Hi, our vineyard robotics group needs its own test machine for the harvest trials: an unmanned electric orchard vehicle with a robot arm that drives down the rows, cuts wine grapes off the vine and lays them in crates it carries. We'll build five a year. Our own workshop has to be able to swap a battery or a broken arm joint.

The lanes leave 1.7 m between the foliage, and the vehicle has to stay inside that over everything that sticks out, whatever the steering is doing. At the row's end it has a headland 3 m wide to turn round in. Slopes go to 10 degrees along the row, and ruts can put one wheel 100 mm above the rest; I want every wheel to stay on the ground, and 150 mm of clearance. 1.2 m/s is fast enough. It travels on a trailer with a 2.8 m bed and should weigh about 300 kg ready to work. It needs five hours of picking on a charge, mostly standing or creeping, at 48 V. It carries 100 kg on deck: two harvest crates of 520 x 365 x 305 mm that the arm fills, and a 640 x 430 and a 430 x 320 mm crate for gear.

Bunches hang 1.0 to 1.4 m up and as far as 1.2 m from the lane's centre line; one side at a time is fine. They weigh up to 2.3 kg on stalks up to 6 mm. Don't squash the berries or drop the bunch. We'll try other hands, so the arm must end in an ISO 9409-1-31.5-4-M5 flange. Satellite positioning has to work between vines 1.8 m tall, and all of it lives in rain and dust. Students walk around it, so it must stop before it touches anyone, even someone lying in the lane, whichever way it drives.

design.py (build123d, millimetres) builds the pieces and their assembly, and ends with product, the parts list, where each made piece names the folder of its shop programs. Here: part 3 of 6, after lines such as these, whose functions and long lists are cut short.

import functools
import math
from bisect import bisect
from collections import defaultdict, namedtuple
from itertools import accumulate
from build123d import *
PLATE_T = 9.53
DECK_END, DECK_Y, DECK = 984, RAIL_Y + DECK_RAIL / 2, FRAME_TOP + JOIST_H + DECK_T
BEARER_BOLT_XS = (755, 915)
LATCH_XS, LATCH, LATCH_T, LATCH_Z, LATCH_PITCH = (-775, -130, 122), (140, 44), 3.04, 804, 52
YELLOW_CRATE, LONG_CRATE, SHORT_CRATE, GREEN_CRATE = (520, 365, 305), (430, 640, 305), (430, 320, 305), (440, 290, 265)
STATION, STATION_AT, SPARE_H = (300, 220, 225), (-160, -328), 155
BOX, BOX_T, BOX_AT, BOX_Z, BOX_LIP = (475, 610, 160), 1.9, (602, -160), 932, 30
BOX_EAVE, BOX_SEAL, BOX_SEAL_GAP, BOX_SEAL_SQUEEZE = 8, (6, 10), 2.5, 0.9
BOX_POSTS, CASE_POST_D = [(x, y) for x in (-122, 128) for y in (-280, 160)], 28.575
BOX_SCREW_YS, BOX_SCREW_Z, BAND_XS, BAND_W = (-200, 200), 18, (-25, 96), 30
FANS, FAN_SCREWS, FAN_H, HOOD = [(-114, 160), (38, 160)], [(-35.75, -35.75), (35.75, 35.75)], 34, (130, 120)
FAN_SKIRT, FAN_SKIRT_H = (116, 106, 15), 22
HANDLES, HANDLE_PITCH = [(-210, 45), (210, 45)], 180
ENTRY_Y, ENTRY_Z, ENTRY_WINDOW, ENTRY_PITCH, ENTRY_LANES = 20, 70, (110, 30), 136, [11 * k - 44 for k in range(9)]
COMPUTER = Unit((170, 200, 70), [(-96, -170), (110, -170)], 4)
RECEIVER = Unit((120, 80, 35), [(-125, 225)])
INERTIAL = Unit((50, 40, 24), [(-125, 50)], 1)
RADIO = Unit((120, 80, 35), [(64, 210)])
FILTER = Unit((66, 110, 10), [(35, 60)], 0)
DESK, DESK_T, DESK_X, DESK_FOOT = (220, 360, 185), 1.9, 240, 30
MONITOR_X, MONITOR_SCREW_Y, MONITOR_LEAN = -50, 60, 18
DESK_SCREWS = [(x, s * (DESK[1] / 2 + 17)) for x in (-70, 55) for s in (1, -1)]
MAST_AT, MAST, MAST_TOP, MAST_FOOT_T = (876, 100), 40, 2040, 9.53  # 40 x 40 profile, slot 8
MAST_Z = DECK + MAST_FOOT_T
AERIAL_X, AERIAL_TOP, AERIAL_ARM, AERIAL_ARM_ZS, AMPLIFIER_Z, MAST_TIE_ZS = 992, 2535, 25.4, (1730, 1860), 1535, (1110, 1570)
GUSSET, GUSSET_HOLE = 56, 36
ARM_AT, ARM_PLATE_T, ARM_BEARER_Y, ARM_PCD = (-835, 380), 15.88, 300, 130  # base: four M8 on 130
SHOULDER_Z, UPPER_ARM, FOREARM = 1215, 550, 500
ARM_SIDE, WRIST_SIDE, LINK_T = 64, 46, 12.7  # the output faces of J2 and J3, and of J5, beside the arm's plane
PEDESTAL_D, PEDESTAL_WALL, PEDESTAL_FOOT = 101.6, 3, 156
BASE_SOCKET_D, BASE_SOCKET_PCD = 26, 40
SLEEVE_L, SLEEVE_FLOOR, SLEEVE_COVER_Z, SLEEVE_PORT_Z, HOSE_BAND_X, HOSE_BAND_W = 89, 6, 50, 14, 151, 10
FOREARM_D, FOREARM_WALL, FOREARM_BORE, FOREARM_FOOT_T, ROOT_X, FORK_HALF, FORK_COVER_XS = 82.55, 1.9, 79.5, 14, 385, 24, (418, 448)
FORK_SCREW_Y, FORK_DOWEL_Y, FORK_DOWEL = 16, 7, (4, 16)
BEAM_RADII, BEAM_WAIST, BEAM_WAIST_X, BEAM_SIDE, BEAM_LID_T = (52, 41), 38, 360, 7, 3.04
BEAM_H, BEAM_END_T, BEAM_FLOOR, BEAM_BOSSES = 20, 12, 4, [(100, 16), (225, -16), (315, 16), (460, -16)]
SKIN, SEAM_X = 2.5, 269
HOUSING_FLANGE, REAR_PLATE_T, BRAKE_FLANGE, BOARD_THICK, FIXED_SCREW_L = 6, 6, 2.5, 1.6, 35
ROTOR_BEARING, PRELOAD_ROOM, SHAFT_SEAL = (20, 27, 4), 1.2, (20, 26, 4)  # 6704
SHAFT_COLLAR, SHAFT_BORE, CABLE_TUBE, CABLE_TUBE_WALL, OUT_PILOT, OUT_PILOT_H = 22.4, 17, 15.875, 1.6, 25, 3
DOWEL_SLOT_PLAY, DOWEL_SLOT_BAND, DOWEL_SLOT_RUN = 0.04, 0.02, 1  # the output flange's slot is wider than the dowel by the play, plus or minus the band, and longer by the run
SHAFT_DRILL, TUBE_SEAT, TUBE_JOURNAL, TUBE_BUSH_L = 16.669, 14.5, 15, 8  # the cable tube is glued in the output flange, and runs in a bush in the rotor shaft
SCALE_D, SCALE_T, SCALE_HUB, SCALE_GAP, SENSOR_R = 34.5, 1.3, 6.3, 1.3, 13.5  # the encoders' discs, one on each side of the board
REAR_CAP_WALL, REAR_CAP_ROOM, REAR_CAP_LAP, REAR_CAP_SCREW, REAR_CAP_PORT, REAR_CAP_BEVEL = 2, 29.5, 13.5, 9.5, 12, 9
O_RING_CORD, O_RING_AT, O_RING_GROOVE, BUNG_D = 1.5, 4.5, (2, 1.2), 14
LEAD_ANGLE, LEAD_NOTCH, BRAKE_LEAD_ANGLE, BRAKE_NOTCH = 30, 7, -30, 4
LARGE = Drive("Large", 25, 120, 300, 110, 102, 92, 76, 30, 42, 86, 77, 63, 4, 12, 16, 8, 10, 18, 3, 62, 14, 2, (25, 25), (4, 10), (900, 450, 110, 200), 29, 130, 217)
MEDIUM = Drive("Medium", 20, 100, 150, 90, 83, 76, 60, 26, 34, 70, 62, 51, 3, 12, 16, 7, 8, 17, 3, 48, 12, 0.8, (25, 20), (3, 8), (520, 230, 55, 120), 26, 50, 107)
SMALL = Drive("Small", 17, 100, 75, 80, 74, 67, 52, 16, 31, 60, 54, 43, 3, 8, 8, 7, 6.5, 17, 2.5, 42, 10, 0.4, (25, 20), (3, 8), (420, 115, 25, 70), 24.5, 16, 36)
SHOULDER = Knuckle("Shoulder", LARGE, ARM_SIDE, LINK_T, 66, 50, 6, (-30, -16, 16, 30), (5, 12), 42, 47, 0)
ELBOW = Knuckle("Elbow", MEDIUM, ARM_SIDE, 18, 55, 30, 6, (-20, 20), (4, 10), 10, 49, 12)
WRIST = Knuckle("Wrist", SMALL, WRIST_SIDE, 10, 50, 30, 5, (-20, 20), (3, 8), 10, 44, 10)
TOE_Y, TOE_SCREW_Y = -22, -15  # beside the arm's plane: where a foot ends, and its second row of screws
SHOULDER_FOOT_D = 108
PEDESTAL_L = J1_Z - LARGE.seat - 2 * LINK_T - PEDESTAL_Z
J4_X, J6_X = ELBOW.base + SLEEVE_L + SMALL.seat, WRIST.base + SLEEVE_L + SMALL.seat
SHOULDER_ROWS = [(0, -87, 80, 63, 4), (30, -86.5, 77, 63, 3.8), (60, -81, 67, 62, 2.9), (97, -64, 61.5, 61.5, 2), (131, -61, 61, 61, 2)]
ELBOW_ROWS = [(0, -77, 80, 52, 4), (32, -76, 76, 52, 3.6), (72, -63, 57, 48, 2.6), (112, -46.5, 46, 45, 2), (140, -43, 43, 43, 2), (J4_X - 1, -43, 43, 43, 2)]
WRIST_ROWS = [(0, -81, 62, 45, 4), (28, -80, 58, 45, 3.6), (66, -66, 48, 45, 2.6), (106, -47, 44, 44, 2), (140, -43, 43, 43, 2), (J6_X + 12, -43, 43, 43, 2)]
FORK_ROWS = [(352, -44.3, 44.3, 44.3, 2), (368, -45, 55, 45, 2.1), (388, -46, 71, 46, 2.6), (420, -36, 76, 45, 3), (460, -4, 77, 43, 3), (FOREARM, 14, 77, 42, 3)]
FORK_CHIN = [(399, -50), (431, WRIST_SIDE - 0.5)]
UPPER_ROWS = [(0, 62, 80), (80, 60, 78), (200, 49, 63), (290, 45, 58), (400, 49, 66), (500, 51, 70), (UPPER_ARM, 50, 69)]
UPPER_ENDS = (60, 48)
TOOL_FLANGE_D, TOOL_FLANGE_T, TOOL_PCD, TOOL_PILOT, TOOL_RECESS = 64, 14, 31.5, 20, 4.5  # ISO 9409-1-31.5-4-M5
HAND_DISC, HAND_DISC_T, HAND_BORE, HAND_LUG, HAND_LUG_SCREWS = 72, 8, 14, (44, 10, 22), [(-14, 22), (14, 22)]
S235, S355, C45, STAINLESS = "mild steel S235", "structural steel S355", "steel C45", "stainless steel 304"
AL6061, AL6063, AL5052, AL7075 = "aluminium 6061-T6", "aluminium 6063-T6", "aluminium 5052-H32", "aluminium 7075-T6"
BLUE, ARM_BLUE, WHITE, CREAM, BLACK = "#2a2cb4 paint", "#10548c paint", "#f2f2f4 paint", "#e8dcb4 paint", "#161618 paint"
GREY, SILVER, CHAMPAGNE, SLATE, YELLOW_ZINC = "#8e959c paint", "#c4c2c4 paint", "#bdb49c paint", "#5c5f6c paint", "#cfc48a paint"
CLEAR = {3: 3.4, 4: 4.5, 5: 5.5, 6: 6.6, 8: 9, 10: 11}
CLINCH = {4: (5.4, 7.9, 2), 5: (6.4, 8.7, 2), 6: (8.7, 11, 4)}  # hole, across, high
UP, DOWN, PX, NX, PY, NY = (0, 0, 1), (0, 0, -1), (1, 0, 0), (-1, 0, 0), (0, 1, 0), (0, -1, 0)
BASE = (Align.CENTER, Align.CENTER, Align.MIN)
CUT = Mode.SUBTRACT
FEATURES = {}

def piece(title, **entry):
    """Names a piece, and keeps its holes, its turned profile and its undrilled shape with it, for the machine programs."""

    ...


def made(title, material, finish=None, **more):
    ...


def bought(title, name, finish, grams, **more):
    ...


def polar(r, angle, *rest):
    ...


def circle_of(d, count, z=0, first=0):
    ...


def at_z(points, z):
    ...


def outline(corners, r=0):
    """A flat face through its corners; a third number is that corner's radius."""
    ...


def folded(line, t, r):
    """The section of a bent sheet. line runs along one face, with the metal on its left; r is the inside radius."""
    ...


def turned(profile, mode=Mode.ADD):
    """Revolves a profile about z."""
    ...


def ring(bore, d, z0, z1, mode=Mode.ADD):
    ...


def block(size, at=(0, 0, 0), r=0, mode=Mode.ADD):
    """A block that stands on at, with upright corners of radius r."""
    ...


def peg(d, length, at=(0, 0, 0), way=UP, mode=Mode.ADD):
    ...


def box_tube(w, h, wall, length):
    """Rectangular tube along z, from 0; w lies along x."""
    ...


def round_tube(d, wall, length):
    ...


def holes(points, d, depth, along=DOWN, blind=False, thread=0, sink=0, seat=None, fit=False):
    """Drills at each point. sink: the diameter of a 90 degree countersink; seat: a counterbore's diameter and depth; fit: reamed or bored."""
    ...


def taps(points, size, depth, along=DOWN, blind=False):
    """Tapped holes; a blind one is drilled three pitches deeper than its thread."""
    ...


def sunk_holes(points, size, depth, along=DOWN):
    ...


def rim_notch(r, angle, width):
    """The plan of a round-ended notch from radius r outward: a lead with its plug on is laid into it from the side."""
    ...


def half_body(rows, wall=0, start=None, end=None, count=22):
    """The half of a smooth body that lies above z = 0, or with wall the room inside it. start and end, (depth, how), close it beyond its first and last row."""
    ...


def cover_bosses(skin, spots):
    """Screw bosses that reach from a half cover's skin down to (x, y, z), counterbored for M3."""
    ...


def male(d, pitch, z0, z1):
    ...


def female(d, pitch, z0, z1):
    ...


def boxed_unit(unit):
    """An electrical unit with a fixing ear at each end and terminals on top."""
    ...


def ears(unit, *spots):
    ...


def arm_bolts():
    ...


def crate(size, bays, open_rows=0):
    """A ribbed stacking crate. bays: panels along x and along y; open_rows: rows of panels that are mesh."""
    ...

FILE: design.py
@bought("Yellow crate", "harvest crate 520 x 365 x 305", "#f4dc82 plastic", 1700, material="PP")
def make_yellow_crate():
    return crate(YELLOW_CRATE, (4, 3))


@bought("Long blue crate", "mesh crate 640 x 430 x 305", "#3fb0d4 plastic", 2100, material="PP")
def make_long_blue_crate():
    return crate(LONG_CRATE, (3, 4), 3)


@bought("Short blue crate", "stacking crate 430 x 320 x 305", "#3fb0d4 plastic", 1300, material="PP")
def make_short_blue_crate():
    return crate(SHORT_CRATE, (3, 2))


@bought("Green basket", "slatted basket 440 x 290 x 265", "#2c9468 plastic", 700, material="PP")
def make_green_basket():
    w, d, h = GREEN_CRATE
    with BuildPart() as p:
        block((w - 12, d - 12, h), r=20)
        block((w, d, 10), (0, 0, h - 10), r=26)
        block((w - 18, d - 18, h), (0, 0, 4), r=17, mode=CUT)
        for z in (25, 140):
            with Locations((0, 0, z)):
                with GridLocations(28, 0, 14, 1):
                    Box(15, d, 102, align=BASE, mode=CUT)
                with GridLocations(0, 28, 1, 8):
                    Box(w, 15, 102, align=BASE, mode=CUT)
    return p.part


@bought("Power station", "portable power station 400 Wh, 12 V 15 A outlet, 24 V 4 A charging input, with protection and thermistor", "#3c3432 plastic", 4200)
def make_power_station():
    w, d, h = STATION
    with BuildPart() as p:
        block(STATION, r=18)
        chamfer(p.edges().group_by(Axis.Z)[-1], 10)
        side = [(105, h + 42), (120, h - 1)]
        extrude(Plane.XZ * folded([(-x, z) for x, z in side[::-1]] + side, 18, 10), 14, both=True)
    return p.part


@bought("Accessory case", "hard case for the power station's leads", "#242426 plastic", 1200)
def make_accessory_case():
    with BuildPart() as p:
        block((STATION[0], STATION[1], SPARE_H), r=18)
    return p.part


@bought("Tool case", "hard tool case 70 x 200 x 345", "#2c2020 plastic", 700)
def make_tool_case():
    with BuildPart() as p:
        block((70, 200, 345), r=12)
        fillet(p.edges().group_by(Axis.Z)[-1], 8)
    return p.part


# ======== Computer case and desk ========


@made("Case post", AL6061)
def make_case_post():
    h = BOX_Z - DECK
    with BuildPart() as p:
        turned([(0, 0), (CASE_POST_D / 2, 0, 0.5), (CASE_POST_D / 2, h, 0.5), (0, h)])
        taps([(0, 0, 0)], 6, 14, UP, blind=True)
        taps([(0, 0, h)], 6, 14, blind=True)
    return p.part


BOX_UNITS = (COMPUTER, RECEIVER, INERTIAL, RADIO, FILTER)


def unit_screws():
    return [q for unit in BOX_UNITS for q in ears(unit)]


@made("Case tray", AL5052, SILVER)
def make_case_tray():
    x, y, h, r = BOX[0] / 2 - BOX_T, BOX[1] / 2 - BOX_EAVE, BOX[2] - BOX_T - BOX_SEAL_GAP, 2.5
    with BuildPart() as p:
        extrude(Plane.YZ * folded([(-y, h), (-y, 0), (y, 0), (y, h)], BOX_T, r), x - BOX_T - r - 3, both=True)
        extrude(Plane.XZ * folded([(-x, BOX_LIP), (-x, 0), (x, 0), (x, BOX_LIP)], BOX_T, r), y - 16, both=True)
        for s in (1, -1):
            wall = x - BOX_SEAL_GAP
            extrude(Plane.XZ.offset(s * (y - BOX_T / 2)) * outline([(-wall, 12), (wall, 12), (wall, h), (-wall, h)], 2), BOX_T / 2, both=True)
        with BuildSketch():
            with Locations(*BOX_POSTS):
                Circle(CLEAR[6] / 2)
            with Locations(*FILTER.spots):
                with GridLocations(0, 14, 1, 7):
                    SlotOverall(FILTER.size[0] - 10, 6)  # air inlet
        extrude(amount=BOX_T, mode=CUT)
        holes(at_z(unit_screws(), BOX_T), CLINCH[4][0], BOX_T, fit=True)
        for s in (1, -1):
            holes([(s * x, v, BOX_SCREW_Z) for v in BOX_SCREW_YS], CLINCH[4][0], BOX_T, (-s, 0, 0), fit=True)
    return p.part


@bought("Case seal", "push-on edge seal with foam bulb, 770 long", "black rubber", 45, material="rubber EPDM")
def make_case_seal():
    """Runs round the three free edges of an end wall; the lid squeezes its bulb by a good quarter."""
    x, h = BOX[0] / 2 - BOX_T, BOX[2] - BOX_T
    arch = lambda inset, r: Plane.XZ * outline([(inset - x, 12), (x - inset, 12), (x - inset, h - inset, r), (inset - x, h - inset, r)])
    with BuildPart() as p:
        extrude(arch(-BOX_SEAL_SQUEEZE, 2 + BOX_SEAL_SQUEEZE), BOX_SEAL[0] / 2, both=True)
        extrude(arch(BOX_SEAL[1], 1), BOX_SEAL[0], both=True, mode=CUT)
        extrude(arch(BOX_SEAL_GAP, 2), BOX_T / 2, both=True, mode=CUT)
    return p.part


@bought("Inlet filter", "fan filter 66 x 110 with washable mat, IP54", "black plastic", 40)
def make_inlet_filter():
    w, d, h = FILTER.size
    with BuildPart() as p:
        add(boxed_unit(FILTER))
        with GridLocations(w / 2 - 3, d / 3 - 3, 2, 3):
            Box(w / 2 - 6, d / 3 - 6, h, align=BASE, mode=CUT)  # the mat is left out
    return p.part


def handle_screws():
    return [(x, y + s * HANDLE_PITCH / 2) for x, y in HANDLES for s in (1, -1)]


def fan_screws():
    return [(x + u, y + v) for x, y in FANS for u, v in FAN_SCREWS]


@made("Case lid", AL5052, SLATE)
def make_case_lid():
    x, h = BOX[0] / 2, BOX[2]
    with BuildPart() as p:
        extrude(Plane.XZ * folded([(x, 4), (x, h), (-x, h), (-x, 4)], BOX_T, 2), BOX[1] / 2, both=True)
        with BuildSketch(Plane.XY.offset(h)):
            with Locations(*FANS):
                Circle(38)
            with Locations(*handle_screws()):
                Circle(CLEAR[5] / 2)
        extrude(amount=-BOX_T, mode=CUT)
        for v in BOX_SCREW_YS:
            peg(CLEAR[4] + 0.5, 2 * x, (-x, v, BOX_SCREW_Z), PX, CUT)
        with BuildSketch(Plane.YZ.offset(x)):
            with Locations((ENTRY_Y, ENTRY_Z)):
                RectangleRounded(*ENTRY_WINDOW, 4)
        extrude(amount=-BOX_T, mode=CUT)
        holes(at_z(fan_screws(), h), CLINCH[4][0], BOX_T, fit=True)
        holes([(x, ENTRY_Y + s * ENTRY_PITCH / 2, ENTRY_Z) for s in (1, -1)], CLINCH[4][0], BOX_T, NX, fit=True)
    return p.part


@bought("Case fan", "fan 80 x 25, 12 V 2 W, IP55, with base gasket and hood pillars", "black plastic", 90)
def make_case_fan():
    with BuildPart() as p:
        block((80, 80, 25), r=4)
        peg(74, 25, mode=CUT)
        peg(30, 22)
        for k in range(2):
            Box(76, 5, 3, rotation=(0, 0, 90 * k), align=BASE)
        for x, y, _ in circle_of(2 * math.hypot(*FAN_SCREWS[0]), 4, first=45):
            peg(8, FAN_H, (x, y, 0))
        holes(at_z(FAN_SCREWS, FAN_H), CLEAR[4], FAN_H)
    return p.part


@made("Fan skirt", "PA12", "black plastic")
def make_fan_skirt():
    """Hangs under the hood to below the fan's rim, so that rain has no straight way in"""
    w, d, r = FAN_SKIRT
    with BuildPart() as p:
        block((w, d, FAN_SKIRT_H + SKIN), (0, 0, -FAN_SKIRT_H), r=r)
        block((w - 2 * SKIN, d - 2 * SKIN, FAN_SKIRT_H), (0, 0, -FAN_SKIRT_H), r=r - SKIN, mode=CUT)
        for spot in at_z(FAN_SCREWS, 0):
            peg(CLEAR[4], SKIN, spot, mode=CUT)
    return p.part


@made("Fan hood", AL5052, WHITE)
def make_fan_hood():
    with BuildPart() as p:
        with BuildSketch():
            RectangleRounded(*HOOD, 22)
            with Locations(*FAN_SCREWS):
                Circle(CLEAR[4] / 2, mode=CUT)
        extrude(amount=LATCH_T)
    return p.part


@bought("Handle", "bow handle 180, M5", "black plastic", 80)
def make_handle():
    y = HANDLE_PITCH / 2 - 10
    with BuildPart() as p:
        extrude(Plane.YZ * folded([(-y, 0), (-y, 26), (y, 26), (y, 0)], 20, 8), 10, both=True)
        taps([(0, s * HANDLE_PITCH / 2, 0) for s in (1, -1)], 5, 10, UP, blind=True)
    return p.part


@bought("Cable entry", "split cable entry frame with rubber inserts, IP65", "#9ca0a8 plastic", 70)
def make_cable_entry():
    with BuildPart() as p:
        block((ENTRY_PITCH + 16, ENTRY_WINDOW[1] + 20, 17), r=5)
        block((*ENTRY_WINDOW, 6), (0, 0, 11), r=4, mode=CUT)
        holes([(y, 0, 17) for y in ENTRY_LANES], 7.5, 17)
        holes([(s * ENTRY_PITCH / 2, 0, 17) for s in (1, -1)], CLEAR[4], 17)
    return p.part


@bought("Case strap", "webbing strap 30 mm with cam buckle", "black fabric", 90, material="fabric")
def make_case_strap():
    y, h = BOX[1] / 2, BOX[2]
    with BuildPart() as p:
        with BuildSketch(Plane.YZ):
            for t, mode in ((1.5, Mode.ADD), (0, CUT)):
                side = [(y - BOX_EAVE + t, -t), (y + t, h - BOX_T), (y + t, h + t)]
                add(outline(side + [(-u, v) for u, v in side[::-1]]), mode=mode)
        extrude(amount=BAND_W / 2, both=True)
    return p.part


@bought("Computer", "fanless computer with graphics module, four powered GMSL2 camera ports, CAN and Ethernet, 12 V 60 W", "#303438 paint", 1700)
def make_computer():
    return boxed_unit(COMPUTER)


@bought("Satellite receiver", "RTK satellite receiver 12 V 3 W", "aluminium", 250)
def make_satellite_receiver():
    return boxed_unit(RECEIVER)


@bought("Inertial unit", "inertial sensor unit 12 V 1 W", "#d07020 paint", 60)
def make_inertial_unit():
    return boxed_unit(INERTIAL)


@bought("Radio", "radio modem 12 V 5 W", "aluminium", 250)
def make_radio():
    return boxed_unit(RADIO)


@made("Desk", AL5052, BLACK)
def make_desk():
    w, y, h = DESK[0], DESK[1] / 2 - DESK_T, DESK[2] - DESK_T
    side = [(y, h), (y, 0), (y + DESK_FOOT, 0)]
    with BuildPart() as p:
        extrude(Plane.YZ * folded([(-a, b) for a, b in side[::-1]] + side, DESK_T, 2.5), w / 2, both=True)
        with BuildSketch():
            with Locations(*DESK_SCREWS):
                Circle(CLEAR[6] / 2 + 0.5)
        extrude(amount=DESK_T, mode=CUT)
        with BuildSketch(Plane.XY.offset(h)):
            with Locations((MONITOR_X, MONITOR_SCREW_Y), (MONITOR_X, -MONITOR_SCREW_Y)):
                Circle(CLEAR[5] / 2)
            with Locations((-96, 0)):
                Circle(9)
        extrude(amount=DESK_T, mode=CUT)
    return p.part

@bought("Monitor", "rugged 15 inch monitor with foot, 12 V 15 W", "#202024 plastic", 1600)
def make_monitor():
    with BuildPart() as p:
        block((56, 180, 20), r=6)
        with Locations(Pos(8, 0, 14) * Rot(0, -MONITOR_LEAN, 0)):
            Box(34, 350, 228, align=BASE)
            with Locations((17, 0, 20)):
                Box(4, 314, 190, align=BASE, mode=CUT)
        taps([(0, s * MONITOR_SCREW_Y, 0) for s in (1, -1)], 5, 10, UP, blind=True)
    return p.part


@bought("Keyboard", "sealed compact keyboard, wireless, with rubber feet", "#d8d4e4 plastic", 450)
def make_keyboard():
    with BuildPart() as p:
        block((120, 340, 14), r=8)
        with Locations((0, 0, 14)):
            with GridLocations(21, 64, 5, 5):
                Box(17, 60, 3, align=BASE)
    return p.part


# ======== Mast ========


def mast_section():
    """The outline of the 40 x 40 profile with its four T-slots."""
    h = MAST / 2
    side = [(h, -h + 2), (h, -4), (h - 4, -4), (h - 4, -10), (h - 7, -10), (7.5, -4.5), (7.5, 4.5), (h - 7, 10), (h - 4, 10), (h - 4, 4), (h, 4), (h, h - 2)]
    return [(round(x * c - y * s, 3), round(x * s + y * c, 3)) for c, s in ((1, 0), (0, 1), (-1, 0), (0, -1)) for x, y in side]


@made("Mast", AL6063, "aluminium")
def make_mast():
    length = MAST_TOP - MAST_Z
    with BuildPart() as p:
        extrude(outline(mast_section()), length)
        taps([(0, 0, 0)], 8, 24, UP, blind=True)
        taps([(0, 0, length)], 8, 16, blind=True)
        holes([(-MAST / 2, 0, z - MAST_Z) for z in (*AERIAL_ARM_ZS, AMPLIFIER_Z)], CLEAR[6], MAST, PX)
    return p.part


@made("Mast foot", AL6061, BLACK)
def make_mast_foot():
    """The mast stands on its origin."""
    xs = [x - MAST_AT[0] for x in BEARER_BOLT_XS]
    with BuildPart() as p:
        with BuildSketch():
            add(outline([(xs[0] - 16, -22), (-24, -80), (24, -80), (xs[1] + 16, -22), (xs[1] + 16, 22), (24, 80), (-24, 80), (xs[0] - 16, 22)], 8))
            with Locations(*[(x, 0) for x in xs]):
                Circle(CLEAR[8] / 2, mode=CUT)
        extrude(amount=MAST_FOOT_T)
        sunk_holes([(0, 0, 0)], 8, MAST_FOOT_T, UP)
        taps([(0, s * (MAST / 2 + GUSSET_HOLE), MAST_FOOT_T) for s in (1, -1)], 6, MAST_FOOT_T)
    return p.part


@bought("Gusset", "die-cast corner bracket 56 x 56 for slot 8", "aluminium", 60)
def make_gusset():
    with BuildPart() as p:
        extrude(Plane.YZ * outline([(0, 0), (GUSSET, 0), (GUSSET, 6), (6, GUSSET), (0, GUSSET)]), 18, both=True)
        block((28, GUSSET, GUSSET), (0, GUSSET / 2 + 5, 5), mode=CUT)
        holes([(0, GUSSET_HOLE, 5)], CLEAR[6], 5)
        holes([(0, 5, GUSSET_HOLE)], CLEAR[6], 5, NY)
    return p.part


@bought("Slot nut", "slot nut M6 for slot 8", "zinc steel", 8)
def make_slot_nut():
    with BuildPart() as p:
        extrude(Plane.XZ * outline([(-9, 0), (9, 0), (9, -3), (6, -6), (-6, -6), (-9, -3)]), 10, both=True)
        taps([(0, 0, 0)], 6, 6)
    return p.part


@made("Aerial arm", AL6063, "aluminium")
def make_aerial_arm():
    with BuildPart() as p:
        box_tube(AERIAL_ARM, AERIAL_ARM, 1.9, AERIAL_X - 13 - MAST_AT[0] - MAST / 2)
    return p.part


@bought("Aerial", "glass fibre rod aerial 850 mm with mounting sleeve and N socket", "#e4dcc0 plastic", 380)
def make_aerial():
    low = AERIAL_ARM_ZS[0] - 30
    with BuildPart() as p:
        turned([(0, low), (11, low), (10, AERIAL_TOP, 3), (0, AERIAL_TOP)])
        block((26, 28, AERIAL_ARM_ZS[1] + 30 - low), (0, 0, low), r=1)
        peg(16, 12, (0, 0, low), DOWN)
        taps([(-13, 0, z) for z in AERIAL_ARM_ZS], 6, 19, PX, blind=True)
    return p.part


@bought("Aerial boot", "N plug with weather boot", "black rubber", 40, material="rubber EPDM")
def make_aerial_boot():
    with BuildPart() as p:
        turned([(0, -66), (7, -66), (12, -50), (12, 0), (7.75, 0), (7.75, -12), (0, -12)])
    return p.part


@bought("Amplifier", "aerial amplifier with surge arrester, on a stand-off bracket", "#6c7078 paint", 160)
def make_amplifier():
    with BuildPart() as p:
        block((22, 30, 30), (11, 0, -15))
        block((56, 40, 50), (50, 0, -25), r=4)
        taps([(0, 0, 0)], 6, 14, PX, blind=True)
    return p.part


@made("Ground plane", AL5052, "aluminium")
def make_ground_plane():
    with BuildPart() as p:
        with BuildSketch():
            Circle(42)
            Circle(CLEAR[8] / 2, mode=CUT)
        extrude(amount=LATCH_T)
    return p.part


@bought("Satellite aerial", "active satellite aerial, 60 mm puck, M8 stud", "#20242c plastic", 110, threads=male(8, 1.25, 0, -16))
def make_satellite_aerial():
    with BuildPart() as p:
        revolve(Plane.XZ * outline([(0, -16), (4, -16), (4, 0), (30, 0), (28, 20, 10), (0, 20)]), Axis.Z)
    return p.part


@bought("Cable tie", "cable tie 9 mm", "black plastic", 3, material="PA6")
def make_cable_tie():
    with BuildPart() as p:
        block((MAST + 3, MAST + 3, 9), r=2)
        block((MAST, MAST, 9), r=0.5, mode=CUT)
    return p.part


# ======== Arm joints: three sizes, each along z with its output face on z = 0 ========


def fixed_holes(s, z):
    return circle_of(s.fixed_pcd, s.fixed_count, z)


def out_holes(s, z):
    return circle_of(s.out_pcd, s.out_count, z)


def out_dowel(s, z):
    """Clocks the link on the output flange."""
    return [polar(s.out_pcd / 2, 90 + 180 / s.out_count, z)]


def dowel_slot(s):
    """Takes the link's dowel. It lies along the radius, so that the pilot alone centres the link."""
    x, y, _ = out_dowel(s, 0)[0]
    width, depth = s.dowel[0] + DOWEL_SLOT_PLAY, s.dowel[1] / 2 + 1
    with BuildSketch(mode=Mode.PRIVATE) as slot:
        with Locations((x, y)):
            SlotOverall(s.dowel[0] + DOWEL_SLOT_RUN, width, rotation=math.degrees(math.atan2(y, x)))
    FEATURES["dowel slot"] = (slot.sketch.face(), depth)
    extrude(slot.sketch, depth, dir=DOWN, mode=CUT)


def slot_tolerance(s):
    """The slot's width, given at its outer end."""
    end = Vector(out_dowel(s, 0)[0]).normalized() * ((s.out_pcd + s.dowel[0] + DOWEL_SLOT_RUN) / 2)
    return {"features": [{"at": [round(end.X, 3), round(end.Y, 3), -s.dowel[1] / 4], "size": [-DOWEL_SLOT_BAND, DOWEL_SLOT_BAND]}]}


def keeper_holes(s, pcd, z):
    return circle_of(pcd, 2, z, 180 / (s.out_count if pcd == s.out_pcd else s.fixed_count))


def post_holes(s, z):
    return circle_of(s.post_pcd, 3, z)


def o_ring_groove(s):
    return [O_RING_AT - s.back + side * O_RING_GROOVE[0] / 2 for side in (-1, 1)]


@made("{0.name} housing", AL6061)
def make_joint_housing(s):
    recess, seat, body = s.body / 2 - 3, ROTOR_BEARING[1] / 2 + 0.015, s.body / 2 - 0.03
    with BuildPart() as p:
        turned([(recess, -s.front, 0.4), (s.od / 2, -s.front, 0.4), (s.od / 2, -s.seat, 0.4), (body, -s.seat), (body, -s.back, 0.6), (s.stator / 2, -s.back, 0.5),
                (s.stator / 2, -s.web - 1.5), (s.stator / 2 - 2, -s.web - 1.5), (s.stator / 2 - 2, -s.web), (seat, -s.web, 0.4), (seat, ROTOR_BEARING[2] - s.web),
                (seat - 1.2, ROTOR_BEARING[2] - s.web), (seat - 1.2, -s.front - 2.5), (recess, -s.front - 2.5)])
        ring(s.body - 2 * O_RING_GROOVE[1], s.body, *o_ring_groove(s), CUT)
        holes(fixed_holes(s, -s.front), CLEAR[s.screw], HOUSING_FLANGE)
        taps(keeper_holes(s, s.fixed_pcd, -s.front), 3, HOUSING_FLANGE)
        taps(post_holes(s, -s.back), 3, 8, UP, blind=True)
        for side in (1, -1):
            taps([(0, side * body, REAR_CAP_SCREW - s.back)], 3, 4.5, (0, -side, 0), blind=True)
    return p.part


@piece("{0.name} O-ring", bought=lambda s: f"ORING {s.body - 2.5}x{O_RING_CORD}")
def make_o_ring(s):
    with BuildPart() as p:
        Torus((s.body - 2.5 + O_RING_CORD) / 2, O_RING_CORD / 2)
    return p.part


@made("{0.name} rear cap", AL6061)
def make_rear_cap(s):
    """Shuts board, brake and encoders in, over the housing's O-ring."""
    bore, mouth, floor = s.body / 2 + 0.02, REAR_CAP_LAP - s.back, -s.board_top - REAR_CAP_ROOM
    r = s.body / 2 + REAR_CAP_WALL
    with BuildPart() as p:
        turned([(0, floor - REAR_CAP_WALL), (r, floor - REAR_CAP_WALL, REAR_CAP_BEVEL), (r, mouth), (bore, mouth, 0.8), (bore, floor, REAR_CAP_BEVEL - 1.2), (0, floor)])
        holes([(r, 0, -s.board_top - REAR_CAP_PORT)], BUNG_D, 4, NX)
        for side in (1, -1):
            holes([(0, side * r, REAR_CAP_SCREW - s.back)], CLEAR[3], 3, (0, -side, 0))
    return p.part


@bought("Bung {0:.0f}", "split sealing bung for a {0:.1f} mm hole, with a membrane that closes round the leads", "black rubber", 1, material="rubber EPDM")
def make_bung(hole):
    r = hole / 2 + 0.6
    with BuildPart() as p:
        turned([(3.5, -6), (r, -6, 1), (r, 0), (r + 1, 0), (r + 1, 2), (3.5, 2)])
    return p.part


@made("{0.name} rear plate", AL6061)
def make_rear_plate(s):
    """The rear bearing floats in it, on a wave spring."""
    seat, face, back = ROTOR_BEARING[1] / 2 + 0.01, 2 - s.back, -s.back - REAR_PLATE_T
    floor = face - ROTOR_BEARING[2] - PRELOAD_ROOM
    with BuildPart() as p:
        turned([(seat, face, 0.4), (s.stator / 2 - 0.02, face, 0.4), (s.stator / 2 - 0.02, -s.back), (s.body / 2 - 0.25, -s.back), (s.body / 2 - 0.25, back, 0.4),
                (seat - 1.5, back), (seat - 1.5, floor), (seat, floor)])
        holes(post_holes(s, back), CLEAR[3], REAR_PLATE_T, UP)
        extrude(Pos(0, 0, back) * rim_notch(s.lead_r - 2, LEAD_ANGLE, LEAD_NOTCH), face - back, dir=UP, mode=CUT)
    return p.part


@bought("Preload spring", "wave spring 24.4 x 26.8, free height 2.4, 20 N at 1.2", "steel", 0.5, material="spring steel")
def make_preload_spring():
    with BuildPart() as p:
        ring(24.4, 26.8, 0, PRELOAD_ROOM)  # as fitted, without its waves
    return p.part


@made("{0.name} rotor shaft", C45)
def make_rotor_shaft(s):
    r, front, back = ROTOR_BEARING[0] / 2 + 0.005, 3 - s.flange_t, SCALE_GAP - s.board
    with BuildPart() as p:
        turned([(SHAFT_DRILL / 2, front), (r, front, 0.4), (r, -s.web), (SHAFT_COLLAR / 2, -s.web, 0.3), (SHAFT_COLLAR / 2, 2 - s.back, 0.3), (r, 2 - s.back), (r, back, 0.4),
                (SHAFT_BORE / 2, back, 0.3), (SHAFT_BORE / 2, back + TUBE_BUSH_L), (SHAFT_DRILL / 2, back + TUBE_BUSH_L + 0.3)])
    return p.part


@made("{0.name} output flange", AL7075)
def make_output_flange(s):
    """Carries the cable tube, and the seal that keeps the reducer's grease out of the hollow shaft."""
    pilot, rim, bore, back = s.cup / 2 + 1.48, s.spline / 2 + 1.5, TUBE_SEAT / 2, -s.flange_t - 0.7
    seal, floor = SHAFT_SEAL[1] / 2, -s.tube_shoulder
    with BuildPart() as p:
        turned([(bore, OUT_PILOT_H, 0.4), (OUT_PILOT / 2 - 0.015, OUT_PILOT_H, 0.5), (OUT_PILOT / 2 - 0.015, 0), (rim, 0, 0.3), (rim, -s.flange_t, 0.3), (pilot, -s.flange_t),
                (pilot, back), (seal, back, 0.4), (seal, floor), (bore, floor, 0.3)])
        holes(out_holes(s, 0), CLEAR[s.screw], s.flange_t)
        dowel_slot(s)
        sunk_holes(keeper_holes(s, s.out_pcd, 0), 3, s.flange_t)
    return p.part


@made("{0.name} cable tube", AL6061)
def make_cable_tube(s):
    """Held at both ends, so that the output encoder's disc runs true within 0.05."""
    r, seat, journal, step = CABLE_TUBE / 2, TUBE_SEAT / 2 - 0.02, TUBE_JOURNAL / 2 - 0.015, SCALE_GAP - s.board + TUBE_BUSH_L + 1
    with BuildPart() as p:
        turned([(r - CABLE_TUBE_WALL, OUT_PILOT_H), (seat, OUT_PILOT_H, 0.3), (seat, -s.tube_shoulder), (r, -s.tube_shoulder), (r, step + 1), (journal, step), (journal, -s.end, 0.4), (r - CABLE_TUBE_WALL, -s.end)])
    return p.part


@bought("Tube bush", "dry-running polymer sleeve bush 15 x 17 x 8, to 3 m/s", "#d8c878 plastic", 0.6)
def make_tube_bush():
    with BuildPart() as p:
        turned([(TUBE_JOURNAL / 2 + 0.015, 0), (SHAFT_BORE / 2 + 0.02, 0), (SHAFT_BORE / 2 + 0.02, TUBE_BUSH_L, 0.3), (TUBE_JOURNAL / 2 + 0.015, TUBE_BUSH_L, 0.3)])
    return p.part


GEAR_UNIT = "strain wave reducer, hat type, size {0.gear}, {0.ratio}:1, with crossed roller bearing"


def race_line(s, gap):
    """Where the crossed roller bearing's rings part, from the front."""
    r, middle = s.spline / 2 + 1 + gap, -s.gear_face - s.bearing_t / 2 - 1
    return [(r, middle + 2.5), (r + 2.5, middle), (r, middle - 2.5)]


@bought("{0.name} circular spline", GEAR_UNIT, "steel", lambda s: round(0.2 * s.grams[0]))
def make_circular_spline(s):
    bore = s.cup / 2
    with BuildPart() as p:
        turned([(bore + 1.5, -s.flange_t), (s.spline / 2, -s.flange_t), (s.spline / 2, -s.gear_face), (bore + 0.05, -s.gear_face), (bore + 0.05, -s.flange_t - 1), (bore + 1.5, -s.flange_t - 1)])
        holes(out_holes(s, -s.flange_t), CLEAR[s.screw], s.spline_t)
        holes(keeper_holes(s, s.out_pcd, -s.flange_t), CLEAR[3], s.spline_t)
    return p.part


@bought("{0.name} inner ring", GEAR_UNIT, "steel", lambda s: round(0.25 * s.grams[0]))
def make_inner_ring(s):
    r, back = s.spline / 2 + 1, -s.gear_face - s.bearing_t + 0.5
    with BuildPart() as p:
        turned([(s.cup / 2 + 1.5, -s.gear_face), (r, -s.gear_face), *race_line(s, 0), (r, back), (s.cup / 2 + 1.5, back)])
        taps(out_holes(s, -s.gear_face), s.screw, s.bearing_t - 0.5)
        taps(keeper_holes(s, s.out_pcd, -s.gear_face), 3, s.bearing_t - 0.5)
    return p.part


@bought("{0.name} outer ring", GEAR_UNIT, "steel", lambda s: round(0.33 * s.grams[0]))
def make_outer_ring(s):
    r, back = s.spline / 2 + 1.04, -s.gear_face - s.bearing_t
    with BuildPart() as p:
        turned([(s.od / 2, -s.gear_face), (r + 2.96, -s.gear_face), (r + 2.96, -s.gear_face - 3.5), (r, -s.gear_face - 3.5), *race_line(s, 0.04), (r, back), (s.od / 2, back)])
        holes(fixed_holes(s, -s.gear_face), CLEAR[s.screw], s.bearing_t)
        holes(keeper_holes(s, s.fixed_pcd, -s.gear_face), CLEAR[3], s.bearing_t)
    return p.part


@bought("{0.name} flexspline", GEAR_UNIT, "steel", lambda s: round(0.1 * s.grams[0]))
def make_flexspline(s):
    r, brim, pilot = s.cup / 2, s.brim_t - s.front, s.body / 2 - 3.01
    with BuildPart() as p:
        turned([(r, -s.flange_t - 1), (r, -s.front + 0.2), (pilot - 2, -s.front + 0.2), (pilot - 2, brim), (s.od / 2, brim), (s.od / 2, -s.front), (pilot, -s.front), (pilot, -s.front - 1.5),
                (pilot - 2, -s.front - 1.5), (pilot - 2, -s.front - 0.4), (r - 0.6, -s.front - 0.4), (r - 0.6, -s.flange_t - 1)])
        holes(fixed_holes(s, brim), CLEAR[s.screw], s.brim_t)
        holes(keeper_holes(s, s.fixed_pcd, brim), CLEAR[3], s.brim_t)
    return p.part


@bought("{0.name} wave generator", GEAR_UNIT, "steel", lambda s: round(0.12 * s.grams[0]))
def make_wave_generator(s):
    bore = ROTOR_BEARING[0] / 2 - 0.015
    with BuildPart() as p:
        turned([(bore, -s.flange_t - 1.5), (s.cup / 2 - 0.65, -s.flange_t - 1.5), (s.cup / 2 - 0.65, -s.gear_face), (13.5, -s.gear_face), (13.5, -s.gear_face - 6), (bore, -s.gear_face - 6)])
    return p.part


MOTOR_UNIT = "frameless brushless motor 48 V {0.watts} W, {0.stator} mm"


@bought("{0.name} stator", MOTOR_UNIT, "copper", lambda s: s.grams[1])
def make_stator(s):
    top, r = -s.web - 1.5, s.stator / 2 - 0.02
    with BuildPart() as p:
        ring(s.stator_bore, 2 * r, top - s.stator_l, top)
    return p.part


@bought("{0.name} rotor", MOTOR_UNIT, "steel", lambda s: s.grams[2])
def make_rotor(s):
    with BuildPart() as p:
        ring(SHAFT_COLLAR + 0.04, s.stator_bore - 0.8, -s.web - s.stator_l + 1.5, -s.web - 4.5)
    return p.part


BRAKE_UNIT = "spring-applied brake 48 V 4 W, {0.brake_nm} Nm, {0.brake} mm"


@bought("{0.name} brake", BRAKE_UNIT, "blackened steel", lambda s: s.grams[3])
def make_brake(s):
    """The motor's lead passes outside it, between two of its three ears."""
    face, disc, bore = -s.back - REAR_PLATE_T, s.brake / 2 - 2.8, 12.7
    with BuildPart() as p:
        turned([(bore, face), (s.brake / 2, face), (s.brake / 2, -s.brake_end), (bore, -s.brake_end), (bore, face - 4.6), (disc, face - 4.6), (disc, face - 2.4), (bore, face - 2.4)])
        with BuildSketch(Plane.XY.offset(face)):
            with PolarLocations((s.post_pcd + s.brake) / 4, 3):
                SlotCenterToCenter((s.post_pcd - s.brake) / 2, 6.8)
            Circle(s.brake / 2 - 1, mode=CUT)
        extrude(amount=-BRAKE_FLANGE)
        holes(post_holes(s, face), CLEAR[3], BRAKE_FLANGE)
    return p.part


@bought("{0.name} brake disc", BRAKE_UNIT, "bronze", lambda s: round(s.grams[3] / 8))
def make_brake_disc(s):
    face, bore, disc, nose, hub = -s.back - REAR_PLATE_T, ROTOR_BEARING[0] / 2 - 0.015, s.brake / 2 - 3, SHAFT_COLLAR / 2, 12.5
    with BuildPart() as p:
        turned([(bore, face + 4), (nose, face + 4), (nose, face - 0.5), (hub, face - 0.5), (hub, face - 2.5), (disc, face - 2.5), (disc, face - 4.5), (hub, face - 4.5), (hub, -s.brake_end - 1), (bore, -s.brake_end - 1)])
    return p.part


ROTOR_BEARING_UNIT = "sealed ball bearing 6704, 20 x 27 x 4"


def ball_track(r):
    """Where the rings part at the balls"""
    middle = ROTOR_BEARING[2] / 2
    return [(r, middle - 0.8), (r - 0.6, middle - 0.4), (r - 0.6, middle + 0.4), (r, middle + 0.8)]


@bought("Rotor bearing inner", ROTOR_BEARING_UNIT, "steel", 2.5)
def make_rotor_bearing_inner():
    bore, r, w = ROTOR_BEARING[0] / 2, SHAFT_COLLAR / 2, ROTOR_BEARING[2]
    with BuildPart() as p:
        turned([(bore, 0), (r, 0), *ball_track(r), (r, w), (bore, w)])
    return p.part


@bought("Rotor bearing outer", ROTOR_BEARING_UNIT, "steel", 3.5)
def make_rotor_bearing_outer():
    r, w, lip = ROTOR_BEARING[1] / 2, ROTOR_BEARING[2], SHAFT_COLLAR / 2 + 0.02
    with BuildPart() as p:
        turned([(r - 1.3, 0), (r, 0), (r, w), (r - 1.3, w), (r - 1.3, w - 0.3), (lip, w - 0.3), *ball_track(lip)[::-1], (lip, 0.3), (r - 1.3, 0.3)])
    return p.part


def scale_disc(bore, length):
    """Two rings of 1.5 mm poles on a steel back, facing -z. Their field dies out within 3 mm, so neither sensor sees the other disc."""
    turned([(bore / 2, 0), (SCALE_D / 2, 0), (SCALE_D / 2, SCALE_T), (13, SCALE_T), (13, length), (bore / 2, length)])


@bought("Rotor encoder ring", "absolute Nonius magnet disc 34.5 mm, 32 pole pairs, on a steel hub, 20 mm bore", "blackened steel", 14)
def make_rotor_encoder_ring():
    with BuildPart() as p:
        scale_disc(ROTOR_BEARING[0] + 0.05, 7 - SCALE_GAP)
    return p.part


@bought("Output encoder ring", "absolute Nonius magnet disc 34.5 mm, 32 pole pairs, on a steel hub with set screw, 15 mm bore", "blackened steel", 20)
def make_output_encoder_ring():
    with BuildPart() as p:
        scale_disc(TUBE_JOURNAL, SCALE_HUB)
        taps([(13, 0, (SCALE_T + SCALE_HUB) / 2)], 3, 6, NX)
    return p.part


def post_length(s):
    return s.board - s.back - REAR_PLATE_T - BRAKE_FLANGE


@bought("{0.name} board post", "hexagon spacer bolt M3, male and female", "brass", 4, threads=male(3, 0.5, 0, -14))
def make_board_post(s):
    with BuildPart() as p:
        with BuildSketch():
            RegularPolygon(2.5, 6, major_radius=False)
        extrude(amount=post_length(s))
        peg(3, 14, way=DOWN)
        taps([(0, 0, post_length(s))], 3, 7, blind=True)
    return p.part


def board_holes(s):
    """The board lies turned over about y, its sockets away from the motor: an angle a on the joint is 180 - a on the board."""
    return circle_of(s.post_pcd, 3, 0, 180)


def board_notches(s):
    """For the motor's and the brake's lead: radius, angle and width."""
    return [(s.lead_r - 2, 180 - LEAD_ANGLE, LEAD_NOTCH), (s.lead_r + 1, 180 - BRAKE_LEAD_ANGLE, BRAKE_NOTCH)]


@made("{0.name} driver board", "FR4", "green plastic")
def make_driver_board(s):
    with BuildPart() as p:
        with BuildSketch():
            Circle(s.body / 2 - 0.2)
            Circle(SHAFT_BORE / 2, mode=CUT)
            with Locations(*board_holes(s)):
                Circle(1.6, mode=CUT)
            for notch in board_notches(s):
                add(rim_notch(*notch), mode=CUT)
        extrude(amount=BOARD_THICK)
    return p.part


# ======== Arm links: x along the link, y along the joint that carries it ========


@made("Arm plate", AL6061, BLACK)
def make_arm_plate():
    bolts = [(x - ARM_AT[0], y - ARM_AT[1]) for x, y in arm_bolts()]
    (x0, y0), (x1, y1) = min(bolts), max(bolts)
    with BuildPart() as p:
        with BuildSketch():
            add(outline([(x0 - 16, y0 - 16), (x1 + 16, y0 - 16), (x1 + 16, y1 + 16), (x0 - 16, y1 + 16)], 10))
            Circle(40, mode=CUT)
        extrude(amount=ARM_PLATE_T)
        holes(at_z(bolts, ARM_PLATE_T), CLEAR[8], ARM_PLATE_T)
        taps(circle_of(ARM_PCD, 4, ARM_PLATE_T, 45), 8, ARM_PLATE_T)
    return p.part


@made("Pedestal foot", AL6061, WHITE)
def make_pedestal_foot():
    with BuildPart() as p:
        with BuildSketch():
            Circle(PEDESTAL_FOOT / 2)
            Circle(BASE_SOCKET_D / 2 + 0.5, mode=CUT)
        extrude(amount=LINK_T)
        holes(circle_of(ARM_PCD, 4, 0, 45), CLEAR[8], LINK_T, UP)
        taps(circle_of(BASE_SOCKET_PCD, 4, 0, 45), 3, 8, UP, blind=True)
    return p.part


@bought("Base socket", "keyed round flange socket with gasket, 4 poles of 23 A and 4 of 8 A, IP67", "nickel", 60, threads=male(BASE_SOCKET_D, 1.5, -8, -18))
def make_base_socket():
    with BuildPart() as p:
        block((36, 36, 3), (0, 0, -3), r=4)
        peg(BASE_SOCKET_D, 32, (0, 0, -18))
        holes(circle_of(BASE_SOCKET_PCD, 4, 0, 45), CLEAR[3], 3)
    return p.part


@bought("Base plug", "keyed round plug with coupling nut and cable gland, 4 poles of 23 A and 4 of 8 A, IP67", "nickel", 90, threads=female(BASE_SOCKET_D, 1.5, -8, -18))
def make_base_plug():
    with BuildPart() as p:
        turned([(0, -70), (12, -70), (14, -34), (16, -34), (16, -8, 1), (BASE_SOCKET_D / 2, -8), (BASE_SOCKET_D / 2, -18), (0, -18)])
    return p.part


@made("Pedestal tube", AL6061, WHITE)
def make_pedestal_tube():
    with BuildPart() as p:
        round_tube(PEDESTAL_D, PEDESTAL_WALL, PEDESTAL_L)
    return p.part


@made("Pedestal ring", AL6061, WHITE)
def make_pedestal_ring():
    with BuildPart() as p:
        with BuildSketch():
            Circle(LARGE.od / 2 + 1)
        extrude(amount=LINK_T)
        holes([(0, 0, LINK_T)], LARGE.body, LINK_T, sink=LARGE.body + 1, fit=True)
        taps(fixed_holes(LARGE, LINK_T), LARGE.screw, 9.2, blind=True)
    return p.part


def plate_middle(k):
    """How far a knuckle's ring plate stands beside the arm's plane."""
    return k.side - k.drive.seat - k.t / 2


def screw_rows(k):
    return [plate_middle(k), TOE_SCREW_Y] if k.foot else [plate_middle(k)]


def dowel_row(k):
    """Midway between the rows of screws; the covers' screws stand on it too."""
    return sum(screw_rows(k)) / len(screw_rows(k))


def shoulder_foot_screws():
    """All of J1's output screws but the two that the ring plate stands on."""
    return [q for q in out_holes(LARGE, LINK_T) if abs(q[1] - plate_middle(SHOULDER)) > SHOULDER.t / 2 + 4]


@made("Shoulder foot", AL6061)
def make_shoulder_foot():
    r, middle = SHOULDER_FOOT_D / 2, plate_middle(SHOULDER)
    with BuildPart() as p:
        turned([(OUT_PILOT / 2, 0, 0.5), (r, 0, 0.5), (r, LINK_T, 0.5), (OUT_PILOT / 2, LINK_T, 1)])
        holes(shoulder_foot_screws(), CLEAR[LARGE.screw], LINK_T)
        holes(out_dowel(LARGE, LINK_T), LARGE.dowel[0], LINK_T, fit=True)
        holes([(s * SHOULDER.dowel_y, middle, LINK_T) for s in (1, -1)], SHOULDER.dowel[0], LINK_T, fit=True)
        holes([(y, middle, 0) for y in SHOULDER.screw_ys], CLEAR[6], LINK_T, UP, seat=(11, 6.7))
        for s in (1, -1):
            taps([(s * r, 0, LINK_T / 2)], 3, 7, (-s, 0, 0), blind=True)
    return p.part


@made("{0.name} ring plate", AL6061)
def make_ring_plate(k):
    """At elbow and wrist it is an angle: the foot's four screws take the side moment when J1's brake stops a swing."""
    s = k.drive
    level = lambda y: y - plate_middle(k) + k.t / 2
    with BuildPart() as p:
        with BuildSketch() as plan:
            Circle(s.od / 2 + 1)
            add(outline([(0, -k.half), (k.base, -k.half, 2), (k.base, k.half, 2), (0, k.half)]))
            fillet([v for v in plan.vertices() if abs(abs(v.Y) - k.half) < 0.01 and v.X < k.base - 3], 10)
        extrude(amount=k.t)
        if k.foot:
            extrude(outline([(k.base - k.foot, -k.half), (k.base, -k.half, 2), (k.base, k.half, 2), (k.base - k.foot, k.half)]), -level(TOE_Y), dir=DOWN)
            taps([(k.base, y, level(TOE_SCREW_Y)) for y in k.screw_ys], k.screw, k.foot, NX)
        holes([(0, 0, k.t)], s.body, k.t, sink=s.body + 1, fit=True)
        taps(fixed_holes(s, k.t), s.screw, 11 if k is ELBOW else k.t, blind=k is ELBOW)
        taps([(k.base, y, k.t / 2) for y in k.screw_ys], k.screw, 12, NX, blind=True)
        holes([(k.base, side * k.dowel_y, level(dowel_row(k))) for side in (1, -1)], k.dowel[0], k.dowel[1] / 2 + 1, NX, blind=True, fit=True)
        for side in (1, -1):
            taps([(k.cover_x, side * k.half, level(dowel_row(k)))], 3, 6, (0, -side, 0), blind=True)
    return p.part


@made("{0.name} sleeve", AL6061)
def make_sleeve(k):
    """Carries J4 on the elbow or J6 on the wrist, and shuts its board in; x is the link's y."""
    r, bore = SMALL.od / 2, SMALL.body / 2
    with BuildPart() as p:
        turned([(0, 0), (r, 0, 0.5), (r, SLEEVE_L, 0.3), (bore, SLEEVE_L, 0.8), (bore, SLEEVE_FLOOR), (0, SLEEVE_FLOOR)])
        holes([(x, y, 0) for x in screw_rows(k) for y in k.screw_ys], CLEAR[k.screw], SLEEVE_FLOOR, UP)
        holes([(dowel_row(k), s * k.dowel_y, 0) for s in (1, -1)], k.dowel[0], SLEEVE_FLOOR, UP, fit=True)
        holes([(-r, 0, SLEEVE_PORT_Z)], BUNG_D, r - bore + 1.5, PX)
        taps(fixed_holes(SMALL, SLEEVE_L), SMALL.screw, 11, blind=True)
        for s in (1, -1):
            taps([(0, s * r, SLEEVE_COVER_Z)], 3, r - bore + 0.5, (0, -s, 0))
    return p.part


def beam_plan():
    r0, r1 = BEAM_RADII
    with BuildSketch() as plan:
        with BuildLine():
            ThreePointArc((0, r0), (-r0, 0), (0, -r0))
            ThreePointArc((UPPER_ARM, r1), (UPPER_ARM + r1, 0), (UPPER_ARM, -r1))
            for s in (1, -1):
                ThreePointArc((0, s * r0), (BEAM_WAIST_X, s * BEAM_WAIST), (UPPER_ARM, s * r1))
        make_face()
    return plan.sketch


@made("Upper arm lid", AL6061)
def make_upper_arm_lid():
    """Bonded on, it closes the upper arm to a box that is stiff in torsion."""
    with BuildPart() as p:
        with BuildSketch():
            add(beam_plan())
            add(outline([(47, -60), (UPPER_ARM - 39, -60), (UPPER_ARM - 39, 60), (47, 60)]), mode=Mode.INTERSECT)
            with Locations(*BEAM_BOSSES):
                Circle(7, mode=CUT)
        extrude(amount=BEAM_LID_T)
    return p.part


@made("Upper arm", AL7075, ARM_BLUE)
def make_upper_arm():
    """x from the shoulder to the elbow; z away from the joints."""
    side = lambda x: BEAM_WAIST + (BEAM_RADII[0] - BEAM_WAIST) * (x / BEAM_WAIST_X - 1) ** 2 - BEAM_SIDE
    with BuildPart() as p:
        extrude(beam_plan(), BEAM_H)
        for x, s in ((0, LARGE), (UPPER_ARM, MEDIUM)):
            peg(s.out_pcd + 12, BEAM_H, (x, 0, BEAM_END_T), mode=CUT)
        for a, b in ((58, 160), (166, 266), (272, 386), (392, UPPER_ARM - 48)):
            pocket = [(a, -side(a)), (b, -side(b)), (b, side(b)), (a, side(a))]
            extrude(Pos(0, 0, BEAM_FLOOR) * outline(pocket, 8), BEAM_H, mode=CUT)
        for x, s in ((0, LARGE), (UPPER_ARM, MEDIUM)):
            holes([(x, 0, BEAM_END_T)], OUT_PILOT, BEAM_END_T, fit=True)
            holes([(x + u, v, z) for u, v, z in out_holes(s, BEAM_END_T)], CLEAR[s.screw], BEAM_END_T)
            holes([(x + u, v, z) for u, v, z in out_dowel(s, BEAM_END_T)], s.dowel[0], BEAM_END_T, fit=True)
        holes(at_z(BEAM_BOSSES, BEAM_FLOOR), 4, BEAM_FLOOR)
    return p.part


@functools.cache
def upper_skin(wall):
    rows = [(x, -half, half, high, 2.5) for x, half, high in UPPER_ROWS]
    return half_body(rows, wall, (UPPER_ENDS[0], "dome"), (UPPER_ENDS[1], "dome"), 40)


@made("{0} blue cover", "PA12", ARM_BLUE)
def make_blue_cover(end):
    lower = end == "Lower"
    with BuildPart() as p:
        add(upper_skin(0))
        add(upper_skin(SKIN), mode=CUT)
        split(bisect_by=Plane.YZ.offset(SEAM_X + (-0.2 if lower else 0.2)), keep=Keep.BOTTOM if lower else Keep.TOP)
        for x, y in BEAM_BOSSES[:2] if lower else BEAM_BOSSES[2:]:
            add(upper_skin(SKIN / 2) & (Pos(x, y, BEAM_FLOOR) * Solid.make_cone(5, 8, 90)))
            peg(2.7, 14, (x, y, BEAM_FLOOR), mode=CUT)
    return p.part


def cover_spots(k):
    """Where the screws of a knuckle's half covers seat."""
    second = (k.base + LINK_T / 2, 0, SHOULDER_FOOT_D / 2) if k is SHOULDER else (k.base + SLEEVE_COVER_Z, 0, SMALL.od / 2)
    return [(k.cover_x, dowel_row(k), k.half), second]


def either_half(part, half):
    """Half B is the mirror image of half A."""
    if half == "A":
        return part
    with BuildPart() as p:
        add(mirror(part, Plane.XY, mode=Mode.PRIVATE))
    return p.part


@functools.cache
def knuckle_shell(k):
    rows = {SHOULDER: SHOULDER_ROWS, ELBOW: ELBOW_ROWS, WRIST: WRIST_ROWS}[k]
    skin, room, between = (half_body(rows, wall, (rows[0][3], "barrel")) for wall in (0, SKIN, SKIN / 2))
    cheek = lambda y: Plane.XZ.offset(-y)
    room = room.split(cheek(k.side - 1.5 - SKIN))
    with BuildPart() as p:
        add(skin)
        split(bisect_by=cheek(k.side - 1.5))
        add(room, mode=CUT)
        peg(k.drive.spline + 6, 10, (0, k.side, 0), NY, CUT)
        cover_bosses(between, cover_spots(k))
    return p.part


@made("{0.name} cover {1}", "PA12", WHITE)
def make_knuckle_cover(k, half):
    return either_half(knuckle_shell(k), half)


@bought("Hose band", "hook and loop band 10 mm", "black fabric", 8, material="fabric")
def make_hose_band():
    with BuildPart() as p:
        ring(2 * ELBOW_ROWS[-1][3] + 0.1, 2 * ELBOW_ROWS[-1][3] + 5, 0, HOSE_BAND_W)
    return p.part


def forearm_screws(r, z):
    return circle_of(2 * r, 4, z, 45)


@made("Forearm foot", AL6061)
def make_forearm_foot():
    r = FOREARM_BORE / 2 - 0.04
    with BuildPart() as p:
        turned([(OUT_PILOT / 2, 0, 0.5), (r, 0, 0.3), (r, FOREARM_FOOT_T, 1), (OUT_PILOT / 2, FOREARM_FOOT_T, 1)])
        holes(out_holes(SMALL, FOREARM_FOOT_T), CLEAR[3], FOREARM_FOOT_T)
        holes(out_dowel(SMALL, FOREARM_FOOT_T), SMALL.dowel[0], FOREARM_FOOT_T, fit=True)
        for x, y, z in forearm_screws(r, FOREARM_FOOT_T / 2):
            taps([(x, y, z)], 4, 7, (-x, -y, 0), blind=True)
    return p.part


@made("Forearm tube", AL6061, WHITE)
def make_forearm_tube():
    with BuildPart() as p:
        round_tube(FOREARM_D, FOREARM_WALL, ROOT_X - J4_X)
        holes([(0, 0, 0)], FOREARM_BORE, FOREARM_FOOT_T + 0.5, UP, blind=True, fit=True)
        for x, y, z in forearm_screws(FOREARM_D / 2, FOREARM_FOOT_T / 2):
            holes([(x, y, z)], CLEAR[4], 3, (-x, -y, 0))
    return p.part


@made("Fork root", AL6061, WHITE)
def make_fork_root():
    """x is the arm's y."""
    with BuildPart() as p:
        with BuildSketch() as plan:
            Circle(FOREARM_D / 2)
            add(outline([(0, -FORK_HALF), (WRIST_SIDE, -FORK_HALF, 2), (WRIST_SIDE, FORK_HALF, 2), (0, FORK_HALF)]))
            fillet([v for v in plan.vertices() if abs(abs(v.Y) - FORK_HALF) < 0.01 and v.X < WRIST_SIDE - 3], 7)
            with Locations((-2, 0)):
                Circle(28, mode=CUT)
        extrude(amount=LINK_T)
        taps([(WRIST_SIDE, s * FORK_SCREW_Y, LINK_T / 2) for s in (1, -1)], 5, 13, NX, blind=True)
        holes([(WRIST_SIDE, s * FORK_DOWEL_Y, LINK_T / 2) for s in (1, -1)], FORK_DOWEL[0], FORK_DOWEL[1] / 2 + 1, NX, blind=True, fit=True)
    return p.part


@made("Fork", AL6061, WHITE)
def make_fork():
    """J5 lies on its origin."""
    root = ROOT_X - FOREARM
    with BuildPart() as p:
        with BuildSketch() as plan:
            Circle(35)
            add(outline([(root, -FORK_HALF, 2), (0, -FORK_HALF), (0, FORK_HALF), (root, FORK_HALF, 2)]))
            fillet([v for v in plan.vertices() if abs(abs(v.Y) - FORK_HALF) < 0.01 and v.X > root + 3], 20)
            with Locations((root + 50, 0)):
                SlotOverall(56, 10, mode=CUT)
        extrude(amount=PLATE_T)
        holes([(0, 0, PLATE_T)], OUT_PILOT, PLATE_T, fit=True)
        holes(out_holes(SMALL, PLATE_T), CLEAR[3], PLATE_T)
        holes(out_dowel(SMALL, PLATE_T), SMALL.dowel[0], PLATE_T, fit=True)
        holes([(root + LINK_T / 2, s * FORK_SCREW_Y, PLATE_T) for s in (1, -1)], CLEAR[5], PLATE_T)
        holes([(root + LINK_T / 2, s * FORK_DOWEL_Y, PLATE_T) for s in (1, -1)], FORK_DOWEL[0], PLATE_T, fit=True)
        for s in (1, -1):
            taps([(x - FOREARM, s * FORK_HALF, PLATE_T / 2) for x in FORK_COVER_XS], 3, 6, (0, -s, 0), blind=True)
    return p.part


def fork_spots():
    return [(x, WRIST_SIDE + PLATE_T / 2, FORK_HALF) for x in FORK_COVER_XS]

@functools.cache
def fork_shell():
    skin, room, between = (half_body(FORK_ROWS, wall, end=(FORK_ROWS[-1][3], "barrel")) for wall in (0, SKIN, SKIN / 2))
    (x0, y0), (x1, y1) = FORK_CHIN
    clear = lambda back, top: Solid.extrude(Pos(0, 0, -5) * outline([(x0 - back, y0), (x1 - back, top), (600, top), (600, y0)]), Vector(0, 0, 80))
    room = room - clear(1.1 * SKIN, y1 - 0.01)
    with BuildPart() as p:
        add(skin)
        add(room, mode=CUT)
        cover_bosses(between, fork_spots())
        add(clear(0, y1), mode=CUT)
        peg(FOREARM_D + 0.8, ROOT_X + LINK_T + 1 - FORK_ROWS[0][0], (FORK_ROWS[0][0], 0, 0), PX, CUT)
    return p.part


@made("Fork cover {0}", "PA12", WHITE)
def make_fork_cover(half):
    return either_half(fork_shell(), half)


# ======== Hand ========


@made("Tool flange", AL7075)
def make_tool_flange():
    r, floor, roof = TOOL_FLANGE_D / 2, TOOL_FLANGE_T - TOOL_RECESS, OUT_PILOT_H + 0.3
    with BuildPart() as p:
        turned([(0, roof), (OUT_PILOT / 2, roof), (OUT_PILOT / 2, 0, 0.5), (r, 0, 0.4), (r, TOOL_FLANGE_T, 0.4), (TOOL_PILOT / 2, TOOL_FLANGE_T, 0.5), (TOOL_PILOT / 2, floor), (0, floor)])
        holes(out_holes(SMALL, TOOL_FLANGE_T), CLEAR[3], TOOL_FLANGE_T, seat=(5.8, 5))
        holes(out_dowel(SMALL, TOOL_FLANGE_T), SMALL.dowel[0], TOOL_FLANGE_T, fit=True)
        taps(circle_of(TOOL_PCD, 4, TOOL_FLANGE_T, 45), 5, 8.5, blind=True)
        holes([(TOOL_PCD / 2, 0, TOOL_FLANGE_T)], 5, 7, blind=True, fit=True)
        taps([(0, 0, floor)], 10, floor - roof)
    return p.part


@bought("Tool socket", "keyed M8 panel socket with O-ring and M10 body, 4 poles of 4 A, IP67", "nickel", 6, threads=male(10, 1.5, 0, -6) + male(8, 1, 2.5, 8.5))
def make_tool_socket():
    with BuildPart() as p:
        turned([(0, -6), (5, -6, 0.6), (5, 0), (6.5, 0), (6.5, 2), (4, 2), (4, 8.5), (0, 8.5)])
    return p.part


@bought("Tool plug", "keyed M8 plug with coupling nut, 4 poles of 4 A, IP67", "black plastic", 5, threads=female(8, 1, 2.5, 8.5))
def make_tool_plug():
    with BuildPart() as p:
        turned([(0, 8.5), (4, 8.5), (4, 2.5), (4.8, 2.5), (4.8, 22), (3, 27), (0, 27)])
    return p.part


@made("Hand flange", AL6061)
def make_hand_flange():
    top = HAND_DISC_T + HAND_LUG[2]
    with BuildPart() as p:
        pilot, boss = TOOL_PILOT / 2 - 0.02, math.hypot(*HAND_LUG[:2]) / 2 + 1
        turned([(0, -4), (pilot, -4, 0.5), (pilot, 0), (HAND_DISC / 2, 0, 0.4), (HAND_DISC / 2, HAND_DISC_T, 0.4), (boss, HAND_DISC_T), (boss, top), (0, top)])
        peg(HAND_DISC, HAND_LUG[2], (0, 0, HAND_DISC_T), mode=CUT)
        block(HAND_LUG, (0, 0, HAND_DISC_T), r=1)
        holes([(0, 0, top)], HAND_BORE, top + 4)
        holes(circle_of(TOOL_PCD, 4, HAND_DISC_T, 45), CLEAR[5], HAND_DISC_T)
        holes([(TOOL_PCD / 2, 0, 0)], 5, 8, UP, blind=True, fit=True)
        taps([(x, HAND_LUG[1] / 2, z) for x, z in HAND_LUG_SCREWS], 5, HAND_LUG[1], NY)
    return p.part
